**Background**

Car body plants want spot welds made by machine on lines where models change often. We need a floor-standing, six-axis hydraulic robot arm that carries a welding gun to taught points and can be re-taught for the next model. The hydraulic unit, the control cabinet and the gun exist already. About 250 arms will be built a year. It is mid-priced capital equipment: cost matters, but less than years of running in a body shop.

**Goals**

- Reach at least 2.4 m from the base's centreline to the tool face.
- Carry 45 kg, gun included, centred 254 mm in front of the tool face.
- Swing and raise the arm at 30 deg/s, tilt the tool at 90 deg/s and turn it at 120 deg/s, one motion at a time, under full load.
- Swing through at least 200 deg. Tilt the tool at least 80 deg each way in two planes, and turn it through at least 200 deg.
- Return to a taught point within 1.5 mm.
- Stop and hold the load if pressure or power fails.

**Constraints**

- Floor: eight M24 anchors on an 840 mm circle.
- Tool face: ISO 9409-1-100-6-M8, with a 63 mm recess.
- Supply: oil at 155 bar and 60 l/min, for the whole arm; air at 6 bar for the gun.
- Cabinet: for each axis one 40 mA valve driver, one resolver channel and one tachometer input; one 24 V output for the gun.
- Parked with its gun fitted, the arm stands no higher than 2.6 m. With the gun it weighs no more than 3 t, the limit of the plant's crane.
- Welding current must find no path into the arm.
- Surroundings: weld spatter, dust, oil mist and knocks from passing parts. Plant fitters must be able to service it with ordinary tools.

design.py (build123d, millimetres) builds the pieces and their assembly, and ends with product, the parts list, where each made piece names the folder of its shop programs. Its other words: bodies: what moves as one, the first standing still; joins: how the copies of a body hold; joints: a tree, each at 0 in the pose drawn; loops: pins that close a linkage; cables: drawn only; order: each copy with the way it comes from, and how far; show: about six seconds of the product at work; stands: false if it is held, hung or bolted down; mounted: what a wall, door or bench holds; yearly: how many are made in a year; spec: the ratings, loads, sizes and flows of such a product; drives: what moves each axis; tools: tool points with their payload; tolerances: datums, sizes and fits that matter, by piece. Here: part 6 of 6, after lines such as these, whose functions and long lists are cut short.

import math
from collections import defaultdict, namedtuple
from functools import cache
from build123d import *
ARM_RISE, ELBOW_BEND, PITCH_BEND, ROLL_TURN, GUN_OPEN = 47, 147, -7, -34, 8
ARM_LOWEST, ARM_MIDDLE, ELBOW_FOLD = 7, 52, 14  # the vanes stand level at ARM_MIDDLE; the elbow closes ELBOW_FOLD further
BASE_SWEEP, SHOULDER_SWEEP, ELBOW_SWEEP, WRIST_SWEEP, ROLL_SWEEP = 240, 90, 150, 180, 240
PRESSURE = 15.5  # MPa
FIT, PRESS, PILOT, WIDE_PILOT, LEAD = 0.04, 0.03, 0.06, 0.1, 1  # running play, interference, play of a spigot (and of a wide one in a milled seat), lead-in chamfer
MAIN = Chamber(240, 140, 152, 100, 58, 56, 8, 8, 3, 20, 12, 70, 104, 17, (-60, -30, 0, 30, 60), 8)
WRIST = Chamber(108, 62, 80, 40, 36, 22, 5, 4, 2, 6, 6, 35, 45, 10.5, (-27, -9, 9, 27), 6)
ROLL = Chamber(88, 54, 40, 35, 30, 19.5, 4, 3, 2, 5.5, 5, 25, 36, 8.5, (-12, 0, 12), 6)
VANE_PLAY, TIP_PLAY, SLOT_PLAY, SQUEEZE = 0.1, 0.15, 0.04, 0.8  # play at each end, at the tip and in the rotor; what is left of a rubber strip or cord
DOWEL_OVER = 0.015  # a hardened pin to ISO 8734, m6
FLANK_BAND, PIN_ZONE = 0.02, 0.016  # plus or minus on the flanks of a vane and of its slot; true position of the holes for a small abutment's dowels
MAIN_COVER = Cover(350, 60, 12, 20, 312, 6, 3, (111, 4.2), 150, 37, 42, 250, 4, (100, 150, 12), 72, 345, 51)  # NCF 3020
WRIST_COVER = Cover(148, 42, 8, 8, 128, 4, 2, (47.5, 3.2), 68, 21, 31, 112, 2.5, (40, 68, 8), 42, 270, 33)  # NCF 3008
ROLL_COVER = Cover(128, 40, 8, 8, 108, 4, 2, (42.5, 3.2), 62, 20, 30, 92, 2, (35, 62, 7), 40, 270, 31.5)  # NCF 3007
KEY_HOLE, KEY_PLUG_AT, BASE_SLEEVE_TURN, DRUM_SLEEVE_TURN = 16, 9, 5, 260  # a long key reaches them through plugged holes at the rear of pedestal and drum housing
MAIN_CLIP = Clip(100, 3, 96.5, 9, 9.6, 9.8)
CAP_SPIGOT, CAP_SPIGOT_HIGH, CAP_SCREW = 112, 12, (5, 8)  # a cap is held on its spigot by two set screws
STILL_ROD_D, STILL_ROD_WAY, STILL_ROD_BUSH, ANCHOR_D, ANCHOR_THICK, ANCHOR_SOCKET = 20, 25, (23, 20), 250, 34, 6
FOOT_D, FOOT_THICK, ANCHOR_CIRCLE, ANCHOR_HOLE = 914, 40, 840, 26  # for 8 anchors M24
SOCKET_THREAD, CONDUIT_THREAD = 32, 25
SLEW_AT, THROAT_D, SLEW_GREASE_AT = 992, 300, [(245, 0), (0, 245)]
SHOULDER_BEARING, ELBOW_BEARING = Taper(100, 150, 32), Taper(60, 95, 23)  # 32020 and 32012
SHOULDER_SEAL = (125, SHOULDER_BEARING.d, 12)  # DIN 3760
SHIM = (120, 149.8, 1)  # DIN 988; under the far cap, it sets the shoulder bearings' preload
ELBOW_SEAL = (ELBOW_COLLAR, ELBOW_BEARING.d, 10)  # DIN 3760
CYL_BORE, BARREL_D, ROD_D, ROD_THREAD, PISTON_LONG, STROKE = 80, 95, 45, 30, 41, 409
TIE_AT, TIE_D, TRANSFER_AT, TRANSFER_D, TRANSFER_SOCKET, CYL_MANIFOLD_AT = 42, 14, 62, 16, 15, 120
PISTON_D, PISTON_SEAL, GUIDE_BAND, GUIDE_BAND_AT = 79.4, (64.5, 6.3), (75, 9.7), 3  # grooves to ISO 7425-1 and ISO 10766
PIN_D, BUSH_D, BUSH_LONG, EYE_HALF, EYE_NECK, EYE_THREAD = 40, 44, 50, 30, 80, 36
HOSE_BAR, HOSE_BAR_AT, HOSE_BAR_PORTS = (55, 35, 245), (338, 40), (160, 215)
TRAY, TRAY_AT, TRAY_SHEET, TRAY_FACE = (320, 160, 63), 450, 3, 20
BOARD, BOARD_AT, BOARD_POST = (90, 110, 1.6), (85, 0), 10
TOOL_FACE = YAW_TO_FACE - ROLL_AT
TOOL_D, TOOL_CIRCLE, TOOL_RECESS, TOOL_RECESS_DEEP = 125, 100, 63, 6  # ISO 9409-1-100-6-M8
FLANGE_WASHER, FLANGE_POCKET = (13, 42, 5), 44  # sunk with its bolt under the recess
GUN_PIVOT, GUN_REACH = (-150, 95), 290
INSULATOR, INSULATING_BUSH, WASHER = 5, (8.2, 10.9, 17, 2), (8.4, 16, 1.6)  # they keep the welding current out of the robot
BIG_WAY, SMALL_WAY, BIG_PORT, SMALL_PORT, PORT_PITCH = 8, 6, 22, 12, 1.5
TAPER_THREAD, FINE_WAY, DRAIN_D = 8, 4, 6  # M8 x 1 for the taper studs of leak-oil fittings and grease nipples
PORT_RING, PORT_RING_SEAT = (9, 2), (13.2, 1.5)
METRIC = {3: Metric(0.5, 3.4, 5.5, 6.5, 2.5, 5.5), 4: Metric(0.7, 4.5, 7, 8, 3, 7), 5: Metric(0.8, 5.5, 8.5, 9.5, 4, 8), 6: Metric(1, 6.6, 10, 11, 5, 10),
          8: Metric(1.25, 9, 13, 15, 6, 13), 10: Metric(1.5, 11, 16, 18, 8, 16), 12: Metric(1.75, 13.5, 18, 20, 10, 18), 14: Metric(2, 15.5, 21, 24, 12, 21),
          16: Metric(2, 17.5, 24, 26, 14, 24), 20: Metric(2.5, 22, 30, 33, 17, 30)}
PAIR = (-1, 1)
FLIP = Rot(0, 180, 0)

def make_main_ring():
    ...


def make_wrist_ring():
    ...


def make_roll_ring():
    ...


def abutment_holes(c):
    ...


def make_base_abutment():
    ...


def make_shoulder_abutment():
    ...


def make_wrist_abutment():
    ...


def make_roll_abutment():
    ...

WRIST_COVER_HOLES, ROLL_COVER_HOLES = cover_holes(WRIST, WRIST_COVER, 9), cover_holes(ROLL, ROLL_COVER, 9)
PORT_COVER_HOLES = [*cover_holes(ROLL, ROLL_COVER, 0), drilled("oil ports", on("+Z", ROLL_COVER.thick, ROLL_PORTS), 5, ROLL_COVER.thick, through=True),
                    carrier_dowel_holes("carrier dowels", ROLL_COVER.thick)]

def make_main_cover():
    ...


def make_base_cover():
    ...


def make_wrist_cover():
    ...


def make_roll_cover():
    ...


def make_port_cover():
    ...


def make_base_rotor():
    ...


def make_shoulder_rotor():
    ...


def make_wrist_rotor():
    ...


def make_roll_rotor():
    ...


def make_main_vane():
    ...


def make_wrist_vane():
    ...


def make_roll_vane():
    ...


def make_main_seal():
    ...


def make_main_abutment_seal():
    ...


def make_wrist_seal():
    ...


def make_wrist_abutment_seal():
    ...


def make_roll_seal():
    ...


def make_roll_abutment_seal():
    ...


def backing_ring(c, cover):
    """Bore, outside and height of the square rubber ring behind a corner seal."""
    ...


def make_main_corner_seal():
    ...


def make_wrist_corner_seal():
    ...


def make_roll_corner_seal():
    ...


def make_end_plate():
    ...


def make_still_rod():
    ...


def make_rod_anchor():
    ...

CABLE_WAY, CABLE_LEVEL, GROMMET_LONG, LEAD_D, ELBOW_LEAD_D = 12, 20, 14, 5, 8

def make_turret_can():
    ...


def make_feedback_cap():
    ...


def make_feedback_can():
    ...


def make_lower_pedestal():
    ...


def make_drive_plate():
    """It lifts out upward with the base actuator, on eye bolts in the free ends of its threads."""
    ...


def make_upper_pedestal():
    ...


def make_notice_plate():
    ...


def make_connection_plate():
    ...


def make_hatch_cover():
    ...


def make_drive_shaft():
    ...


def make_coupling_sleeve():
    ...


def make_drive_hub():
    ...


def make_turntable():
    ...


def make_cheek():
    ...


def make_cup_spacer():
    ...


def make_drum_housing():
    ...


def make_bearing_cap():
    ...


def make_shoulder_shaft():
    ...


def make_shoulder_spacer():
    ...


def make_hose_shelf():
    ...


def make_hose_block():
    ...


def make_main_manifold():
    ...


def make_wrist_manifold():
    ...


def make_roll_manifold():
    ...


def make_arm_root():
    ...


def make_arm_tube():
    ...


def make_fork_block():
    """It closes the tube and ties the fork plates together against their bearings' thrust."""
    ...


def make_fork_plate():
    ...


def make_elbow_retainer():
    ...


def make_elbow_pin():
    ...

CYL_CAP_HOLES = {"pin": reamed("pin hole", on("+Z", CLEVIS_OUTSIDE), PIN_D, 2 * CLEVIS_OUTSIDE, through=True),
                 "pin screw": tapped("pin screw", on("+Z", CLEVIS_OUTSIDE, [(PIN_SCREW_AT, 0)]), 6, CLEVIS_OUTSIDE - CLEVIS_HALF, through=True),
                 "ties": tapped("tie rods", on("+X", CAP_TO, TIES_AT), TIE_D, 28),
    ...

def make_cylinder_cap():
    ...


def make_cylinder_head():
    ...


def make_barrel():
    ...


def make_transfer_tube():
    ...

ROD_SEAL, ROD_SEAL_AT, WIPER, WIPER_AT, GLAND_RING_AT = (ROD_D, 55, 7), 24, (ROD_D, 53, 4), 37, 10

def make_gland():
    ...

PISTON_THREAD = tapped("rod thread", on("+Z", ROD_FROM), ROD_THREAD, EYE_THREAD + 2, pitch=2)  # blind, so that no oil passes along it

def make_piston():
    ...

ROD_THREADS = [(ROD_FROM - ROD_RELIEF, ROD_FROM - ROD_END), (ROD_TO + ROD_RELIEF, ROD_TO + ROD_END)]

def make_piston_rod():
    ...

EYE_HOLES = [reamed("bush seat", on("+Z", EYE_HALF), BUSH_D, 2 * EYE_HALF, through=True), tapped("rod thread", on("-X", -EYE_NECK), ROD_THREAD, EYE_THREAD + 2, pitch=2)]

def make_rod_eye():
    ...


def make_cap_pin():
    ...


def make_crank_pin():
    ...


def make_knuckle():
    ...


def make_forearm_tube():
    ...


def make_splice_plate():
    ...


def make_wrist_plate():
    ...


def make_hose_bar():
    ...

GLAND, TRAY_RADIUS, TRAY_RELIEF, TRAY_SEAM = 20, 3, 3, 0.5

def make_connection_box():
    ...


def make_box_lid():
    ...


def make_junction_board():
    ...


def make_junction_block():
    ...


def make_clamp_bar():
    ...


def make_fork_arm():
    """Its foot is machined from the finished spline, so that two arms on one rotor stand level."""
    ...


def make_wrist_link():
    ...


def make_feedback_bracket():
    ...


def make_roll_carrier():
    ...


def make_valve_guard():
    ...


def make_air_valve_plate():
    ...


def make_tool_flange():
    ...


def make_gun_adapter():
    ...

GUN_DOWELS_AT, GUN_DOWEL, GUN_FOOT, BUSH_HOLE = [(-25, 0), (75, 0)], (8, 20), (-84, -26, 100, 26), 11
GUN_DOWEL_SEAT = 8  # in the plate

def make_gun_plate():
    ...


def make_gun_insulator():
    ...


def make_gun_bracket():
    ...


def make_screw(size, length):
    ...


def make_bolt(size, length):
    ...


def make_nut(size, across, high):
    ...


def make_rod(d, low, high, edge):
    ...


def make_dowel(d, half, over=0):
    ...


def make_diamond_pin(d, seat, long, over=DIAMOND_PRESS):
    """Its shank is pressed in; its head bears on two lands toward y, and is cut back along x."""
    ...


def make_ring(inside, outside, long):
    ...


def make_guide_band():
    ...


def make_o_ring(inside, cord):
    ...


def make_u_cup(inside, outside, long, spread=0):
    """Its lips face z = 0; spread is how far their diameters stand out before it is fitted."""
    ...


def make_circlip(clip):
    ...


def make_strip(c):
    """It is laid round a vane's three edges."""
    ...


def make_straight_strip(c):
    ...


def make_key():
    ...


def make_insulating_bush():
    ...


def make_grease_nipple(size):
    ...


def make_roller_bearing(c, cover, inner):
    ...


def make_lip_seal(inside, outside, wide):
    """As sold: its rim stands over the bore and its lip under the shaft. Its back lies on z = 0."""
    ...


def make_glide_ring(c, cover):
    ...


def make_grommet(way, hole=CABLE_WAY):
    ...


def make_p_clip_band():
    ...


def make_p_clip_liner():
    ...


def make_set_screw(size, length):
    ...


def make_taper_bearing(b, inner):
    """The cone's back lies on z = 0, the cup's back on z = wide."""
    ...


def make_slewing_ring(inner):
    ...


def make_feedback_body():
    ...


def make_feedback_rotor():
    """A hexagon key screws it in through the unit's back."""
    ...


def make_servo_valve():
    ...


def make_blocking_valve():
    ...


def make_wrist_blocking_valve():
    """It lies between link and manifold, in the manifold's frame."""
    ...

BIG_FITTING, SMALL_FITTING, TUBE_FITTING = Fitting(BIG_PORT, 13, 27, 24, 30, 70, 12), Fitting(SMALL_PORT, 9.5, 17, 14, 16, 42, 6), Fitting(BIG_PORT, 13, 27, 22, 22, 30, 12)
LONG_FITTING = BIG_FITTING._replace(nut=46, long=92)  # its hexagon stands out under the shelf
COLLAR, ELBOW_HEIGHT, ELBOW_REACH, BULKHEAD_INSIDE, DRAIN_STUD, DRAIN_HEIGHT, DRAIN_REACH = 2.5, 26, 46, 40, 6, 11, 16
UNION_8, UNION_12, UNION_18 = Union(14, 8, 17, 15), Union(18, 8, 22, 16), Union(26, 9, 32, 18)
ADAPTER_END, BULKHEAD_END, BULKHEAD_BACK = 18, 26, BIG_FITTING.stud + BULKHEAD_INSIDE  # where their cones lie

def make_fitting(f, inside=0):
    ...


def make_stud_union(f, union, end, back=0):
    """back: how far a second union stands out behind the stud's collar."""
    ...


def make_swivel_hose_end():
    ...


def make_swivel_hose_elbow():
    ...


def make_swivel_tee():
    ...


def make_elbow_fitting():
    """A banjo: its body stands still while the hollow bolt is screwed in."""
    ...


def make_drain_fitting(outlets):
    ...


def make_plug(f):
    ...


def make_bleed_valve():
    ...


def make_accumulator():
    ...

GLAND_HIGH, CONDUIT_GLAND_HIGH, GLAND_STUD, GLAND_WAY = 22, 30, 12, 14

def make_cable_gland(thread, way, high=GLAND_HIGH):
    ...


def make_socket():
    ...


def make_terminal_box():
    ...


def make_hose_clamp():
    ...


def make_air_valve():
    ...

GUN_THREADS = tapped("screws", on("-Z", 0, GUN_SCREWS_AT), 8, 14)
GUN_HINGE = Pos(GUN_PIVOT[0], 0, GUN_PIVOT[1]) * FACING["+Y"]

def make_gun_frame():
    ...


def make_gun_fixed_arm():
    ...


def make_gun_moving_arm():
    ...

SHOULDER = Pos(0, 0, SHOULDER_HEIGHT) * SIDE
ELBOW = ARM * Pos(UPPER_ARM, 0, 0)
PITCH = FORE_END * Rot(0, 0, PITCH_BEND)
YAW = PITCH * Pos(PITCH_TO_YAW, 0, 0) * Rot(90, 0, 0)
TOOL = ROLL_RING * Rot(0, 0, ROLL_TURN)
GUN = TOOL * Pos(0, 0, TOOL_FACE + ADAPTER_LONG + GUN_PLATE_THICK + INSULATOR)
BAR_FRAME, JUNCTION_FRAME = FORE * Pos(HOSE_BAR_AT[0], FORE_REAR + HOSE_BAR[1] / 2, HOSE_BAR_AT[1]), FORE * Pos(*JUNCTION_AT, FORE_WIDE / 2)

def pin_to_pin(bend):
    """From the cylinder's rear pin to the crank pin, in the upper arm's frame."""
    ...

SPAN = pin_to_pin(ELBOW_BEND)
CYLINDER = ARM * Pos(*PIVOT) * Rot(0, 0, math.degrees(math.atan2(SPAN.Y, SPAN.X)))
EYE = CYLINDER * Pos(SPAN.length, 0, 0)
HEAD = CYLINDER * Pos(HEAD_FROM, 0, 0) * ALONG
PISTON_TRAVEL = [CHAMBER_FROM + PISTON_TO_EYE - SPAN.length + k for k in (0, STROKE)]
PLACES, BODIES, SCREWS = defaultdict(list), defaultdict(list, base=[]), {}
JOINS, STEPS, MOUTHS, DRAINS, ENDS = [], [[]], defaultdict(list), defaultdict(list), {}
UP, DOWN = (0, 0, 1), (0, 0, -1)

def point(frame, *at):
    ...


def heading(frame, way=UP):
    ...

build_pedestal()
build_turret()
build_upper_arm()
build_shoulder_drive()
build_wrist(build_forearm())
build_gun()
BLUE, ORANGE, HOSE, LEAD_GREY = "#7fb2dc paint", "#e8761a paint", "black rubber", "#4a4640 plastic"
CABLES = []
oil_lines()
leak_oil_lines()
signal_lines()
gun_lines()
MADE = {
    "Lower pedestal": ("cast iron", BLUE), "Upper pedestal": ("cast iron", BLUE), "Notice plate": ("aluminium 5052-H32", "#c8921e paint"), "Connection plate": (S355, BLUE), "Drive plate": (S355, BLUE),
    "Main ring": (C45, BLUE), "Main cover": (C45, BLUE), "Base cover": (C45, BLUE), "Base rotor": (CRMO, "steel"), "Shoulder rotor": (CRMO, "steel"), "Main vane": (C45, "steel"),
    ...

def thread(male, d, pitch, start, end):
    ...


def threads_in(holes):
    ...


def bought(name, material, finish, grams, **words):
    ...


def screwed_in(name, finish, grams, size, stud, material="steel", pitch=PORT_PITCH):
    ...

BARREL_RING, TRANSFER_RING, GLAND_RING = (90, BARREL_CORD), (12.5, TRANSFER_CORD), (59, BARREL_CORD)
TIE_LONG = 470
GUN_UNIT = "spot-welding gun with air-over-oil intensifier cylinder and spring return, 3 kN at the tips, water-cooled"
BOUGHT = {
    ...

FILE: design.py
    "Port plug": screwed_in("hydraulic blanking screw M22 x 1.5 with seal", BLUE, 50, BIG_PORT, BIG_FITTING.stud), "Small plug": screwed_in("hydraulic blanking screw M12 x 1.5 with seal", "zinc steel", 14, SMALL_PORT, SMALL_FITTING.stud),
    "Bleed valve": screwed_in("bleed and test coupling M12 x 1.5 with cap", "chrome", 80, SMALL_PORT, SMALL_FITTING.stud),
    "Accumulator": screwed_in("diaphragm accumulator 1 l, 210 bar, M22 x 1.5", "black paint", 3600, BIG_PORT, BIG_FITTING.stud),
    "Signal socket": screwed_in("keyed circular socket, shell 19, 66 poles, M32 x 1.5", "nickel", 110, SOCKET_THREAD, GLAND_STUD, "brass"),
    "Conduit gland": screwed_in("conduit gland M25 x 1.5", "nickel", 70, CONDUIT_THREAD, GLAND_STUD, "brass"),
    "Cable gland": screwed_in("brass cable gland M20 x 1.5", "nickel", 40, GLAND, GLAND_STUD, "brass"),
    "Blanked gland": screwed_in("brass cable gland M20 x 1.5 with blanking insert", "nickel", 44, GLAND, GLAND_STUD, "brass"),
    "Gland nut": bought("gland lock nut M20 x 1.5", "brass", "nickel", 8, threads=[thread(False, GLAND, PORT_PITCH, [0, 0, 0], [0, 0, 4])]),
    "Lid post": bought("hexagon standoff M5 x 60", "brass", "nickel", 20, threads=[thread(False, 5, 0.8, [0, 0, 0], [0, 0, TRAY[2] - TRAY_SHEET])]),
    "Board post": bought("hexagon standoff M3 x 10", "brass", "nickel", 2, threads=[thread(False, 3, 0.5, [0, 0, 0], [0, 0, BOARD_POST])]),
    "Tie rod": {"bought": f"ROD M{TIE_D}x{TIE_LONG}", "finish": BLUE}, "Tie rod nut": {"bought": f"ISO4032 M{TIE_D}", "finish": BLUE},
    "Flange washer": bought("hardened shaft-end washer {} x {} x {}".format(*FLANGE_WASHER), "steel", "blackened steel", 49), "Washer": {"bought": "ISO7089 M8"},
    "Insulating bush": bought("flanged insulating bush for M8, 20 long, glass-epoxy", "phenolic laminate", "#b8a860 plastic", 2),
    "Insulating dowel": bought("insulating dowel pin {} x {}, glass-epoxy".format(*GUN_DOWEL), "phenolic laminate", "#b8a860 plastic", 2),
    "Insulating diamond pin": bought("insulating diamond locating pin {} x {}, glass-epoxy".format(*GUN_DOWEL), "phenolic laminate", "#b8a860 plastic", 1.5),
    "Terminal box": bought("die-cast terminal box 110 x 75 x 45 with terminal strip and seven glands", "aluminium", "#39424a paint", 450),
    "Hose clamp": bought("block pipe clamp 64 mm", "PA6", ORANGE, 160),
    "Air valve": bought("solenoid valve 3/2 with exhaust silencer, 24 V 5 W", "aluminium", "aluminium", 380),
    "Gun frame": bought(GUN_UNIT, "aluminium bronze", "black paint", 5200, threads=threads_in(GUN_THREADS)),
    "Gun fixed arm": bought(GUN_UNIT, "copper", "copper", 1250), "Gun moving arm": bought(GUN_UNIT, "copper", "copper", 1800)}


def copies(name, piece):
    return [place * piece for place in PLACES[name]]


if __name__ == "__main__":
    assembly = Compound(children=[
        *copies("Lower pedestal", make_lower_pedestal()),  # Lower pedestal
        *copies("Drive plate", make_drive_plate()),  # Drive plate
        *copies("Main ring", make_main_ring()),  # Main ring
        *copies("Main seal", make_main_seal()),  # Main seal
        *copies("Base rotor", make_base_rotor()),  # Base rotor
        *copies("Main vane", make_main_vane()),  # Main vane
        *copies("Base abutment", make_base_abutment()),  # Base abutment
        *copies("Main abutment seal", make_main_abutment_seal()),  # Main abutment seal
        *copies("Base cover", make_base_cover()),  # Base cover
        *copies("Rod anchor", make_rod_anchor()),  # Rod anchor
        *copies("Still rod", make_still_rod()),  # Still rod
        *copies("Main cover", make_main_cover()),  # Main cover
        *copies("Main corner seal", make_main_corner_seal()),  # Main corner seal
        *copies("End plate", make_end_plate()),  # End plate
        *copies("Feedback cap", make_feedback_cap()),  # Feedback cap
        *copies("Main manifold", make_main_manifold()),  # Main manifold
        *copies("Coupling sleeve", make_coupling_sleeve()),  # Coupling sleeve
        *copies("Drive shaft", make_drive_shaft()),  # Drive shaft
        *copies("Connection plate", make_connection_plate()),  # Connection plate
        *copies("Hatch cover", make_hatch_cover()),  # Hatch cover
        *copies("Upper pedestal", make_upper_pedestal()),  # Upper pedestal
        *copies("Notice plate", make_notice_plate()),  # Notice plate
        *copies("Turntable", make_turntable()),  # Turntable
        *copies("Cheek", make_cheek()),  # Cheek
        *copies("Drive hub", make_drive_hub()),  # Drive hub
        *copies("Turret can", make_turret_can()),  # Turret can
        *copies("Arm root", make_arm_root()),  # Arm root
        *copies("Arm tube", make_arm_tube()),  # Arm tube
        *copies("Fork block", make_fork_block()),  # Fork block
        *copies("Fork plate", make_fork_plate()),  # Fork plate
        *copies("Cylinder cap", make_cylinder_cap()),  # Cylinder cap
        *copies("Barrel", make_barrel()),  # Barrel
        *copies("Transfer tube", make_transfer_tube()),  # Transfer tube
        *copies("Piston rod", make_piston_rod()),  # Piston rod
        *copies("Piston", make_piston()),  # Piston
        *copies("Cylinder head", make_cylinder_head()),  # Cylinder head
        *copies("Gland", make_gland()),  # Gland
        *copies("Rod eye", make_rod_eye()),  # Rod eye
        *copies("Cap pin", make_cap_pin()),  # Cap pin
        *copies("Shoulder shaft", make_shoulder_shaft()),  # Shoulder shaft
        *copies("Shoulder spacer", make_shoulder_spacer()),  # Shoulder spacer
        *copies("Cup spacer", make_cup_spacer()),  # Cup spacer
        *copies("Bearing cap", make_bearing_cap()),  # Bearing cap
        *copies("Drum housing", make_drum_housing()),  # Drum housing
        *copies("Shoulder rotor", make_shoulder_rotor()),  # Shoulder rotor
        *copies("Shoulder abutment", make_shoulder_abutment()),  # Shoulder abutment
        *copies("Hose shelf", make_hose_shelf()),  # Hose shelf
        *copies("Hose block", make_hose_block()),  # Hose block
        *copies("Knuckle", make_knuckle()),  # Knuckle
        *copies("Forearm tube", make_forearm_tube()),  # Forearm tube
        *copies("Splice plate", make_splice_plate()),  # Splice plate
        *copies("Wrist plate", make_wrist_plate()),  # Wrist plate
        *copies("Hose bar", make_hose_bar()),  # Hose bar
        *copies("Connection box", make_connection_box()),  # Connection box
        *copies("Junction board", make_junction_board()),  # Junction board
        *copies("Box lid", make_box_lid()),  # Box lid
        *copies("Elbow pin", make_elbow_pin()),  # Elbow pin
        *copies("Elbow retainer", make_elbow_retainer()),  # Elbow retainer
        *copies("Crank pin", make_crank_pin()),  # Crank pin
        *copies("Wrist link", make_wrist_link()),  # Wrist link
        *copies("Wrist ring", make_wrist_ring()),  # Wrist ring
        *copies("Wrist seal", make_wrist_seal()),  # Wrist seal
        *copies("Wrist rotor", make_wrist_rotor()),  # Wrist rotor
        *copies("Wrist vane", make_wrist_vane()),  # Wrist vane
        *copies("Wrist abutment", make_wrist_abutment()),  # Wrist abutment
        *copies("Wrist abutment seal", make_wrist_abutment_seal()),  # Wrist abutment seal
        *copies("Wrist cover", make_wrist_cover()),  # Wrist cover
        *copies("Wrist corner seal", make_wrist_corner_seal()),  # Wrist corner seal
        *copies("Fork arm", make_fork_arm()),  # Fork arm
        *copies("Feedback bracket", make_feedback_bracket()),  # Feedback bracket
        *copies("Feedback can", make_feedback_can()),  # Feedback can
        *copies("Wrist manifold", make_wrist_manifold()),  # Wrist manifold
        *copies("Roll carrier", make_roll_carrier()),  # Roll carrier
        *copies("Roll ring", make_roll_ring()),  # Roll ring
        *copies("Roll seal", make_roll_seal()),  # Roll seal
        *copies("Roll rotor", make_roll_rotor()),  # Roll rotor
        *copies("Roll vane", make_roll_vane()),  # Roll vane
        *copies("Roll abutment", make_roll_abutment()),  # Roll abutment
        *copies("Roll abutment seal", make_roll_abutment_seal()),  # Roll abutment seal
        *copies("Roll cover", make_roll_cover()),  # Roll cover
        *copies("Roll corner seal", make_roll_corner_seal()),  # Roll corner seal
        *copies("Port cover", make_port_cover()),  # Port cover

        *copies("Tool flange", make_tool_flange()),  # Tool flange
        *copies("Roll manifold", make_roll_manifold()),  # Roll manifold
        *copies("Valve guard", make_valve_guard()),  # Valve guard
        *copies("Air valve plate", make_air_valve_plate()),  # Air valve plate
        *copies("Junction block", make_junction_block()),  # Junction block
        *copies("Clamp bar", make_clamp_bar()),  # Clamp bar
        *copies("Gun adapter", make_gun_adapter()),  # Gun adapter
        *copies("Gun plate", make_gun_plate()),  # Gun plate
        *copies("Gun insulator", make_gun_insulator()),  # Gun insulator
        *copies("Gun bracket", make_gun_bracket()),  # Gun bracket
        *copies("Main seal strip", make_strip(MAIN)),  # Main seal strip
        *copies("Main abutment strip", make_straight_strip(MAIN)),  # Main abutment strip
        *copies("Main backing ring", make_ring(*backing_ring(MAIN, MAIN_COVER))),  # Main backing ring
        *copies("Main glide ring", make_glide_ring(MAIN, MAIN_COVER)),  # Main glide ring
        *copies("Main lip seal", make_lip_seal(*MAIN_COVER.lip)),  # Main lip seal
        *copies("Port O-ring", make_o_ring(*PORT_RING)),  # Port O-ring
        *copies("Main O-ring", make_o_ring(MAIN_COVER.ring_d, MAIN_COVER.cord)),  # Main O-ring
        *copies("Main bearing outer ring", make_roller_bearing(MAIN, MAIN_COVER, False)),  # Main bearing outer ring
        *copies("Main bearing inner ring", make_roller_bearing(MAIN, MAIN_COVER, True)),  # Main bearing inner ring
        *copies("Main circlip", make_circlip(MAIN_CLIP)),  # Main circlip
        *copies("Drain tee", make_drain_fitting(2)),  # Drain tee
        *copies("Drain elbow", make_drain_fitting(1)),  # Drain elbow
        *copies("Feedback unit", make_feedback_body()),  # Feedback unit
        *copies("Feedback shaft", make_feedback_rotor()),  # Feedback shaft
        *copies("Grommet 5", make_grommet(LEAD_D)),  # Grommet 5
        *copies("Set screw", make_set_screw(*CAP_SCREW)),  # Set screw
        *copies("Bleed valve", make_bleed_valve()),  # Bleed valve
        *copies("Blocking valve", make_blocking_valve()),  # Blocking valve
        *copies("Main servo valve", make_servo_valve()),  # Main servo valve
        *copies("Port plug", make_plug(BIG_FITTING)),  # Port plug
        *copies("Elbow fitting", make_elbow_fitting()),  # Elbow fitting
        *copies("Bulkhead fitting", make_stud_union(BIG_FITTING, UNION_18, BULKHEAD_END, BULKHEAD_BACK)),  # Bulkhead fitting
        *copies("Swivel tee", make_swivel_tee()),  # Swivel tee
        *copies("Swivel hose elbow", make_swivel_hose_elbow()),  # Swivel hose elbow
        *copies("Base hose elbow", make_elbow_fitting()),  # Base hose elbow
        *copies("Drain bulkhead", make_fitting(SMALL_FITTING, BULKHEAD_INSIDE / 2)),  # Drain bulkhead
        *copies("Signal socket", make_socket()),  # Signal socket
        *copies("Conduit gland", make_cable_gland(CONDUIT_THREAD, 18, CONDUIT_GLAND_HIGH)),  # Conduit gland
        *copies("Slewing ring inner", make_slewing_ring(True)),  # Slewing ring inner
        *copies("Slewing ring outer", make_slewing_ring(False)),  # Slewing ring outer
        *copies("Rod bush", make_ring(STILL_ROD_D + FIT, *STILL_ROD_BUSH)),  # Rod bush
        *copies("Grease nipple", make_grease_nipple(TAPER_THREAD)),  # Grease nipple
        *copies("Small grease nipple", make_grease_nipple(6)),  # Small grease nipple
        *copies("Pin bush", make_ring(PIN_D, BUSH_D, BUSH_LONG)),  # Pin bush
        *copies("Barrel O-ring", make_o_ring(*BARREL_RING)),  # Barrel O-ring
        *copies("Transfer tube O-ring", make_o_ring(*TRANSFER_RING)),  # Transfer tube O-ring
        *copies("Piston seal", make_ring(PISTON_SEAL[0], CYL_BORE + 1.8, PISTON_SEAL[1] - 0.2)),  # Piston seal
        *copies("Guide band", make_guide_band()),  # Guide band
        *copies("Gland O-ring", make_o_ring(*GLAND_RING)),  # Gland O-ring
        *copies("Rod seal", make_u_cup(*ROD_SEAL, spread=0.9)),  # Rod seal
        *copies("Rod wiper", make_u_cup(*WIPER, spread=0.7)),  # Rod wiper
        *copies("Small plug", make_plug(SMALL_FITTING)),  # Small plug
        *copies("Tie rod", make_rod(TIE_D, -TIE_LONG, 0, 0.6)),  # Tie rod
        *copies("Tie rod nut", make_nut(TIE_D, METRIC[TIE_D].spanner, 12.8)),  # Tie rod nut
        *copies("Accumulator", make_accumulator()),  # Accumulator
        *copies("Hose elbow", make_elbow_fitting()),  # Hose elbow
        *copies("Shoulder seal", make_lip_seal(*SHOULDER_SEAL)),  # Shoulder seal
        *copies("Shoulder bearing cup", make_taper_bearing(SHOULDER_BEARING, False)),  # Shoulder bearing cup
        *copies("Shoulder bearing cone", make_taper_bearing(SHOULDER_BEARING, True)),  # Shoulder bearing cone
        *copies("Shim", make_ring(*SHIM)),  # Shim
        *copies("Terminal box", make_terminal_box()),  # Terminal box
        *copies("Hose fitting", make_fitting(BIG_FITTING)),  # Hose fitting
        *copies("Long hose fitting", make_fitting(LONG_FITTING)),  # Long hose fitting
        *copies("Tube fitting", make_fitting(TUBE_FITTING)),  # Tube fitting
        *copies("Cable gland", make_cable_gland(GLAND, GLAND_WAY)),  # Cable gland
        *copies("Blanked gland", make_cable_gland(GLAND, 0)),  # Blanked gland
        *copies("Gland nut", make_nut(GLAND, 24, 4)),  # Gland nut
        *copies("Lid post", make_nut(5, 8, TRAY[2] - TRAY_SHEET)),  # Lid post
        *copies("Board post", make_nut(3, 5.5, BOARD_POST)),  # Board post
        *copies("Elbow seal", make_lip_seal(*ELBOW_SEAL)),  # Elbow seal
        *copies("Elbow bearing cup", make_taper_bearing(ELBOW_BEARING, False)),  # Elbow bearing cup
        *copies("Elbow bearing cone", make_taper_bearing(ELBOW_BEARING, True)),  # Elbow bearing cone
        *copies("Grommet 8", make_grommet(ELBOW_LEAD_D)),  # Grommet 8
        *copies("Blind grommet", make_grommet(0)),  # Blind grommet
        *copies("Key hole plug", make_grommet(0, KEY_HOLE)),  # Key hole plug
        *copies("P-clip band", make_p_clip_band()),  # P-clip band
        *copies("P-clip liner", make_p_clip_liner()),  # P-clip liner
        *copies("Wrist seal strip", make_strip(WRIST)),  # Wrist seal strip
        *copies("Wrist abutment strip", make_straight_strip(WRIST)),  # Wrist abutment strip
        *copies("Wrist backing ring", make_ring(*backing_ring(WRIST, WRIST_COVER))),  # Wrist backing ring
        *copies("Wrist glide ring", make_glide_ring(WRIST, WRIST_COVER)),  # Wrist glide ring
        *copies("Wrist lip seal", make_lip_seal(*WRIST_COVER.lip)),  # Wrist lip seal
        *copies("Wrist O-ring", make_o_ring(WRIST_COVER.ring_d, WRIST_COVER.cord)),  # Wrist O-ring
        *copies("Wrist bearing outer ring", make_roller_bearing(WRIST, WRIST_COVER, False)),  # Wrist bearing outer ring
        *copies("Wrist bearing inner ring", make_roller_bearing(WRIST, WRIST_COVER, True)),  # Wrist bearing inner ring
        *copies("Wrist servo valve", make_servo_valve()),  # Wrist servo valve
        *copies("Wrist blocking valve", make_wrist_blocking_valve()),  # Wrist blocking valve
        *copies("Small hose fitting", make_swivel_hose_end()),  # Small hose fitting
        *copies("Hose adapter", make_stud_union(SMALL_FITTING, UNION_8, ADAPTER_END)),  # Hose adapter
        *copies("Gallery plug", make_set_screw(TAPER_THREAD, TAPER_THREAD)),  # Gallery plug
        *copies("Roll seal strip", make_strip(ROLL)),  # Roll seal strip
        *copies("Roll abutment strip", make_straight_strip(ROLL)),  # Roll abutment strip
        *copies("Roll backing ring", make_ring(*backing_ring(ROLL, ROLL_COVER))),  # Roll backing ring
        *copies("Roll glide ring", make_glide_ring(ROLL, ROLL_COVER)),  # Roll glide ring
        *copies("Roll lip seal", make_lip_seal(*ROLL_COVER.lip)),  # Roll lip seal
        *copies("Roll O-ring", make_o_ring(ROLL_COVER.ring_d, ROLL_COVER.cord)),  # Roll O-ring
        *copies("Roll bearing outer ring", make_roller_bearing(ROLL, ROLL_COVER, False)),  # Roll bearing outer ring
        *copies("Roll bearing inner ring", make_roller_bearing(ROLL, ROLL_COVER, True)),  # Roll bearing inner ring
        *copies("Flange washer", make_ring(*FLANGE_WASHER)),  # Flange washer
        *copies("Key", make_key()),  # Key
        *copies("Air valve", make_air_valve()),  # Air valve
        *copies("Hose clamp", make_hose_clamp()),  # Hose clamp
        *copies("Insulating bush", make_insulating_bush()),  # Insulating bush
        *copies("Insulating dowel", make_dowel(GUN_DOWEL[0], GUN_DOWEL[1] / 2, PRESS)),  # Insulating dowel
        *copies("Insulating diamond pin", make_diamond_pin(GUN_DOWEL[0], GUN_DOWEL_SEAT, GUN_DOWEL[1], PRESS)),  # Insulating diamond pin
        *copies("Washer", make_ring(*WASHER)),  # Washer
        *copies("Gun frame", make_gun_frame()),  # Gun frame
        *copies("Gun fixed arm", make_gun_fixed_arm()),  # Gun fixed arm
        *copies("Gun moving arm", make_gun_moving_arm()),  # Gun moving arm
        *copies("Bolt M12x30", make_bolt(12, 30)),  # Bolt M12x30
        *copies("Bolt M20x65", make_bolt(20, 65)),  # Bolt M20x65
        *copies("Bolt M20x100", make_bolt(20, 100)),  # Bolt M20x100
        *copies("Dowel 6x12", make_dowel(6, 6)),  # Dowel 6x12
        *copies("Dowel 8x16", make_dowel(8, 8)),  # Dowel 8x16
        *copies("Dowel 8x32", make_dowel(8, 16, DOWEL_OVER)),  # Dowel 8x32
        *copies("Dowel 10x24", make_dowel(10, 12)),  # Dowel 10x24
        *copies("Dowel 10x55", make_dowel(10, 27.5, DOWEL_OVER)),  # Dowel 10x55
        *copies("Dowel 16x32", make_dowel(16, 16)),  # Dowel 16x32
        *copies("Dowel 20x40", make_dowel(20, 20)),  # Dowel 20x40
        *copies("Dowel 20x100", make_dowel(20, 50, DOWEL_OVER)),  # Dowel 20x100
        *copies("Diamond pin 6x12", make_diamond_pin(6, 6, 12)),  # Diamond pin 6x12
        *copies("Diamond pin 8x16", make_diamond_pin(8, 8, 16)),  # Diamond pin 8x16
        *copies("Diamond pin 16x32", make_diamond_pin(16, 16, 32)),  # Diamond pin 16x32
        *copies("Screw M3x6", make_screw(3, 6)),  # Screw M3x6
        *copies("Screw M3x8", make_screw(3, 8)),  # Screw M3x8
        *copies("Screw M4x10", make_screw(4, 10)),  # Screw M4x10
        *copies("Screw M5x10", make_screw(5, 10)),  # Screw M5x10
        *copies("Screw M5x12", make_screw(5, 12)),  # Screw M5x12
        *copies("Screw M5x16", make_screw(5, 16)),  # Screw M5x16
        *copies("Screw M5x25", make_screw(5, 25)),  # Screw M5x25
        *copies("Screw M5x45", make_screw(5, 45)),  # Screw M5x45
        *copies("Screw M5x80", make_screw(5, 80)),  # Screw M5x80
        *copies("Screw M6x16", make_screw(6, 16)),  # Screw M6x16
        *copies("Screw M6x35", make_screw(6, 35)),  # Screw M6x35
        *copies("Screw M6x85", make_screw(6, 85)),  # Screw M6x85
        *copies("Screw M8x10", make_screw(8, 10)),  # Screw M8x10
        *copies("Screw M8x20", make_screw(8, 20)),  # Screw M8x20
        *copies("Screw M8x25", make_screw(8, 25)),  # Screw M8x25
        *copies("Screw M8x35", make_screw(8, 35)),  # Screw M8x35
        *copies("Screw M8x40", make_screw(8, 40)),  # Screw M8x40
        *copies("Screw M8x45", make_screw(8, 45)),  # Screw M8x45
        *copies("Screw M8x50", make_screw(8, 50)),  # Screw M8x50
        *copies("Screw M8x70", make_screw(8, 70)),  # Screw M8x70
        *copies("Screw M8x90", make_screw(8, 90)),  # Screw M8x90
        *copies("Screw M8x100", make_screw(8, 100)),  # Screw M8x100
        *copies("Screw M8x130", make_screw(8, 130)),  # Screw M8x130
        *copies("Screw M8x150", make_screw(8, 150)),  # Screw M8x150
        *copies("Screw M10x25", make_screw(10, 25)),  # Screw M10x25
        *copies("Screw M10x90", make_screw(10, 90)),  # Screw M10x90
        *copies("Screw M10x100", make_screw(10, 100)),  # Screw M10x100
        *copies("Screw M12x40", make_screw(12, 40)),  # Screw M12x40
        *copies("Screw M12x45", make_screw(12, 45)),  # Screw M12x45
        *copies("Screw M12x50", make_screw(12, 50)),  # Screw M12x50
        *copies("Screw M12x70", make_screw(12, 70)),  # Screw M12x70
        *copies("Screw M12x90", make_screw(12, 90)),  # Screw M12x90
        *copies("Screw M16x50", make_screw(16, 50)),  # Screw M16x50
        *copies("Screw M16x80", make_screw(16, 80)),  # Screw M16x80
        *copies("Screw M20x50", make_screw(20, 50)),  # Screw M20x50
        *copies("Screw M20x65", make_screw(20, 65)),  # Screw M20x65
        *copies("Screw M20x110", make_screw(20, 110)),  # Screw M20x110
        *copies("Screw M20x300", make_screw(20, 300)),  # Screw M20x300
    ])


def vane_torque(c, vanes=1):
    """N m at stall."""
    return round(PRESSURE * c.width * vanes * (c.bore ** 2 - c.hub ** 2) / 8000)


def hinge(name, parent, child, frame, span=None, **words):
    return {"name": name, "type": "hinge", "on": parent, "moves": child, "at": point(frame), "axis": heading(frame), **({"range": span} if span else {}), **words}


def drive(joint, by, stall, speed):
    """In motion a servo valve leaves two thirds of the supply pressure for the load."""
    return {"joint": joint, "by": by, "rated": round(2 / 3 * stall), "peak": stall, "speed": speed}


def stroke(opening):
    """How far the piston goes out to open the elbow by so many degrees."""
    return round(pin_to_pin(ELBOW_BEND - opening).length - SPAN.length)


def about_middle(sweep, turned_by=0):
    return [-sweep / 2 - turned_by, sweep / 2 - turned_by]


def flanks(c, wide, sides=(1,)):
    """The two faces by which a vane stands in its rotor's slot, on either piece."""
    return [{"at": [side * (c.seat + 1), k * wide / 2, 0], "place": FLANK_BAND} for side in sides for k in PAIR]


def true_positions(*patterns):
    return [{"at": point(place, 0, 0, -3), "d": h.d, "position": PIN_ZONE} for h in patterns for place in h.places]


HELD_CLOSE = {**{f"{size} vane": flanks(c, c.vane - SLOT_PLAY) for size, c in (("Main", MAIN), ("Wrist", WRIST), ("Roll", ROLL))},
              "Base rotor": flanks(MAIN, MAIN.vane), "Shoulder rotor": flanks(MAIN, MAIN.vane, PAIR), "Wrist rotor": flanks(WRIST, WRIST.vane), "Roll rotor": flanks(ROLL, ROLL.vane),
              "Wrist abutment": true_positions(*abutment_holes(WRIST)), "Roll abutment": true_positions(*abutment_holes(ROLL)),
              **{f"{name} cover": true_positions(holes[2]) for name, holes in (("Wrist", WRIST_COVER_HOLES), ("Roll", ROLL_COVER_HOLES), ("Port", PORT_COVER_HOLES))}}
# The first of each pair has its dowel holes right through; at a trial fit the two are set true and screwed together, reamed as one, and marked as a pair.
REAMED_TOGETHER = [["Drive plate", "Lower pedestal"], ["Drive hub", "Turntable"], ["Drum housing", "Cheek"], ["Wrist ring", "Wrist cover"],
                   ["Main ring", "Main cover"], ["Main ring", "Base cover"], ["Roll ring", "Roll cover"], ["Roll ring", "Port cover"]]
CYLINDER_PUSH = PRESSURE * math.pi * CYL_BORE ** 2 / 4
GUN_TORQUE = 3 * (GUN_REACH - GUN_PIVOT[1])
SWINGS = [-pin_to_pin(ELBOW_BEND + ELBOW_FOLD - k).get_signed_angle(SPAN, Vector(UP)) for k in range(ELBOW_SWEEP + 1)]
pieces = {name: {"folder": name.lower().replace(" ", "_"), "material": material, "finish": finish} for name, (material, finish) in MADE.items()} | BOUGHT
pieces["Cylinder cap"]["threads"] = threads_in(CYL_CAP_HOLES["ties"])
pieces["Piston"]["threads"], pieces["Rod eye"]["threads"] = threads_in(PISTON_THREAD), threads_in(EYE_HOLES[1])
pieces["Piston rod"]["threads"] = [thread(True, ROD_THREAD, 2, [0, 0, a], [0, 0, b]) for a, b in ROD_THREADS]

product = {
    "name": "Six-axis servo-hydraulic industrial robot with spot-welding gun",
    "yearly": 250,
    "pieces": pieces,
    "bodies": dict(BODIES),
    "joins": JOINS,
    "tolerances": {**{name: {"features": features} for name, features in HELD_CLOSE.items()}, "together": REAMED_TOGETHER},
    "joints": [hinge("base", "base", "turret", Pos(0, 0, SLEW_AT), about_middle(BASE_SWEEP)),
               hinge("shoulder", "turret", "upper arm", SHOULDER * FLIP, [ARM_LOWEST - ARM_RISE, ARM_LOWEST + SHOULDER_SWEEP - ARM_RISE]),
               hinge("elbow", "upper arm", "forearm", ELBOW * FLIP, [-ELBOW_FOLD, ELBOW_SWEEP - ELBOW_FOLD]),
               hinge("cylinder swing", "upper arm", "cylinder", CYLINDER, [math.floor(min(SWINGS) - 0.3), math.ceil(max(SWINGS) + 0.3)]),
               {"name": "piston", "type": "slide", "on": "cylinder", "moves": "rod", "at": point(HEAD), "axis": heading(HEAD), "range": PISTON_TRAVEL},
               hinge("pitch", "forearm", "wrist", PITCH, about_middle(WRIST_SWEEP, PITCH_BEND)),
               hinge("yaw", "wrist", "hand", YAW, about_middle(WRIST_SWEEP)),
               hinge("roll", "hand", "tool", TOOL, about_middle(ROLL_SWEEP, ROLL_TURN)),
               hinge("gun", "tool", "gun arm", GUN * GUN_HINGE, [0, GUN_OPEN])],
    "loops": [{"between": ["rod", "forearm"], "at": point(EYE), "axis": heading(EYE)}],
    "drives": [drive("base", ["Main ring-1", "Base rotor-1"], vane_torque(MAIN), 30),
               drive("shoulder", ["Main ring-2", "Shoulder rotor-1"], vane_torque(MAIN, 2), 30),
               drive("piston", ["Barrel-1", "Piston-1"], round(CYLINDER_PUSH), 165),  # its push; it pulls with 53 kN
               drive("pitch", ["Wrist ring-1", "Wrist rotor-1"], vane_torque(WRIST), 90),
               drive("yaw", ["Wrist ring-2", "Wrist rotor-2"], vane_torque(WRIST), 90),
               drive("roll", ["Roll ring-1", "Roll rotor-1"], vane_torque(ROLL), 120),
               {"joint": "gun", "by": ["Gun frame-1", "Gun moving arm-1"], "rated": GUN_TORQUE, "peak": GUN_TORQUE, "speed": 60}],
    "tools": [{"on": "Tool flange-1", "at": point(TOOL, 0, 0, TOOL_FACE + 254), "payload_kg": 45}],
    # Oil: 155 bar, 60 l/min from the power unit, at the branches of the two tees. The base manifold takes 23 l/min through the bulkheads; the rest runs through the floor loop,
    #   the hose block, the cylinder's manifold, the hose bar and the junction block, and feeds each servo valve on the way. Air: 6 bar, for the gun.
    # Leak oil: one 6 mm line runs from cover to cover, from the roll to the base, and leaves for the tank at the free small bulkhead.
    #   It passes the base's lower cover before the upper one, so that both bearings stay flooded.
    # From the control cabinet through the signal socket come the six valve drivers' coil currents (40 mA each), 7 V 2.5 kHz 0.3 A (resolver
    #   excitation) and 24 V 0.5 A (air valve, 0.21 A); each is fused in the cabinet. Welding current comes from the cell's own transformer.
    # The resolvers share one pair for their excitation, and each valve and feedback lead has a screen of its own, earthed at the cabinet only:
    #   65 of the socket's 66 poles are used. One is the earth, which bonds turret and forearm by their boxes.
    # Base valve: driver 1, a lead from the socket inside the pedestal.
    # Base, shoulder and elbow feedback units, shoulder and elbow valves: converters 1 to 3, drivers 2 and 3, by the conduit to the terminal box, and a lead each from there.
    # Pitch, yaw and roll valves and feedback units: drivers and converters 4 to 6; air valve: output 1; by the conduit, the terminal box and the arm trunk
    #   to J1 on the junction board, and a plugged lead each from there; no two of these plugs are of one size.
    # Stop: the buttons on pendant and cabinet drop the pump's contactor and dump the pressure; the six blocking valves lose their pilot, shut, and hold every axis;
    #   as oil creeps past any vane's seals, the arm is parked folded, and propped for work under it.
    "cables": CABLES,
    "order": STEPS[0],
    "show": [{"move": {"shoulder": 20, "piston": stroke(45), "pitch": -35}, "seconds": 1.6},
             {"move": {"base": 60, "shoulder": 5, "piston": stroke(75), "yaw": 45, "roll": 90}, "seconds": 1.6},
             {"move": {"gun": GUN_OPEN}, "seconds": 0.3}, {"move": {"gun": 0}, "seconds": 0.3},
             {"move": {"base": -35, "shoulder": -10, "piston": stroke(60), "pitch": 30, "yaw": -45, "roll": -30}, "seconds": 2},
             {"move": {"gun": GUN_OPEN}, "seconds": 0.3}, {"move": {"gun": 0}, "seconds": 0.3},
             {"move": {"base": 0, "shoulder": 0, "piston": 0, "pitch": 0, "yaw": 0, "roll": 0}, "seconds": 1.6}],
    "stands": False,
    "mounted": ["Lower pedestal-1"],
    "spec": {"grams": 2270000 + 22000,
             "size": [None, None, 2286],
             "mates": [["Tool flange-1", f"PCD {TOOL_CIRCLE}"], ["Lower pedestal-1", f"PCD {ANCHOR_CIRCLE}"]],
             "loads": [{"in": name, "bar": 10 * PRESSURE} for name in ("Barrel-1", "Main ring-1", "Main ring-2", "Wrist ring-1", "Roll ring-1")],
             "flows": [{"of": "oil", "bar": 10 * PRESSURE, "in": point(BAR_FRAME, -12, 0, z), "out": point(BAR_FRAME, 12, 0, z), "bore": BIG_WAY} for z in HOSE_BAR_PORTS]}}
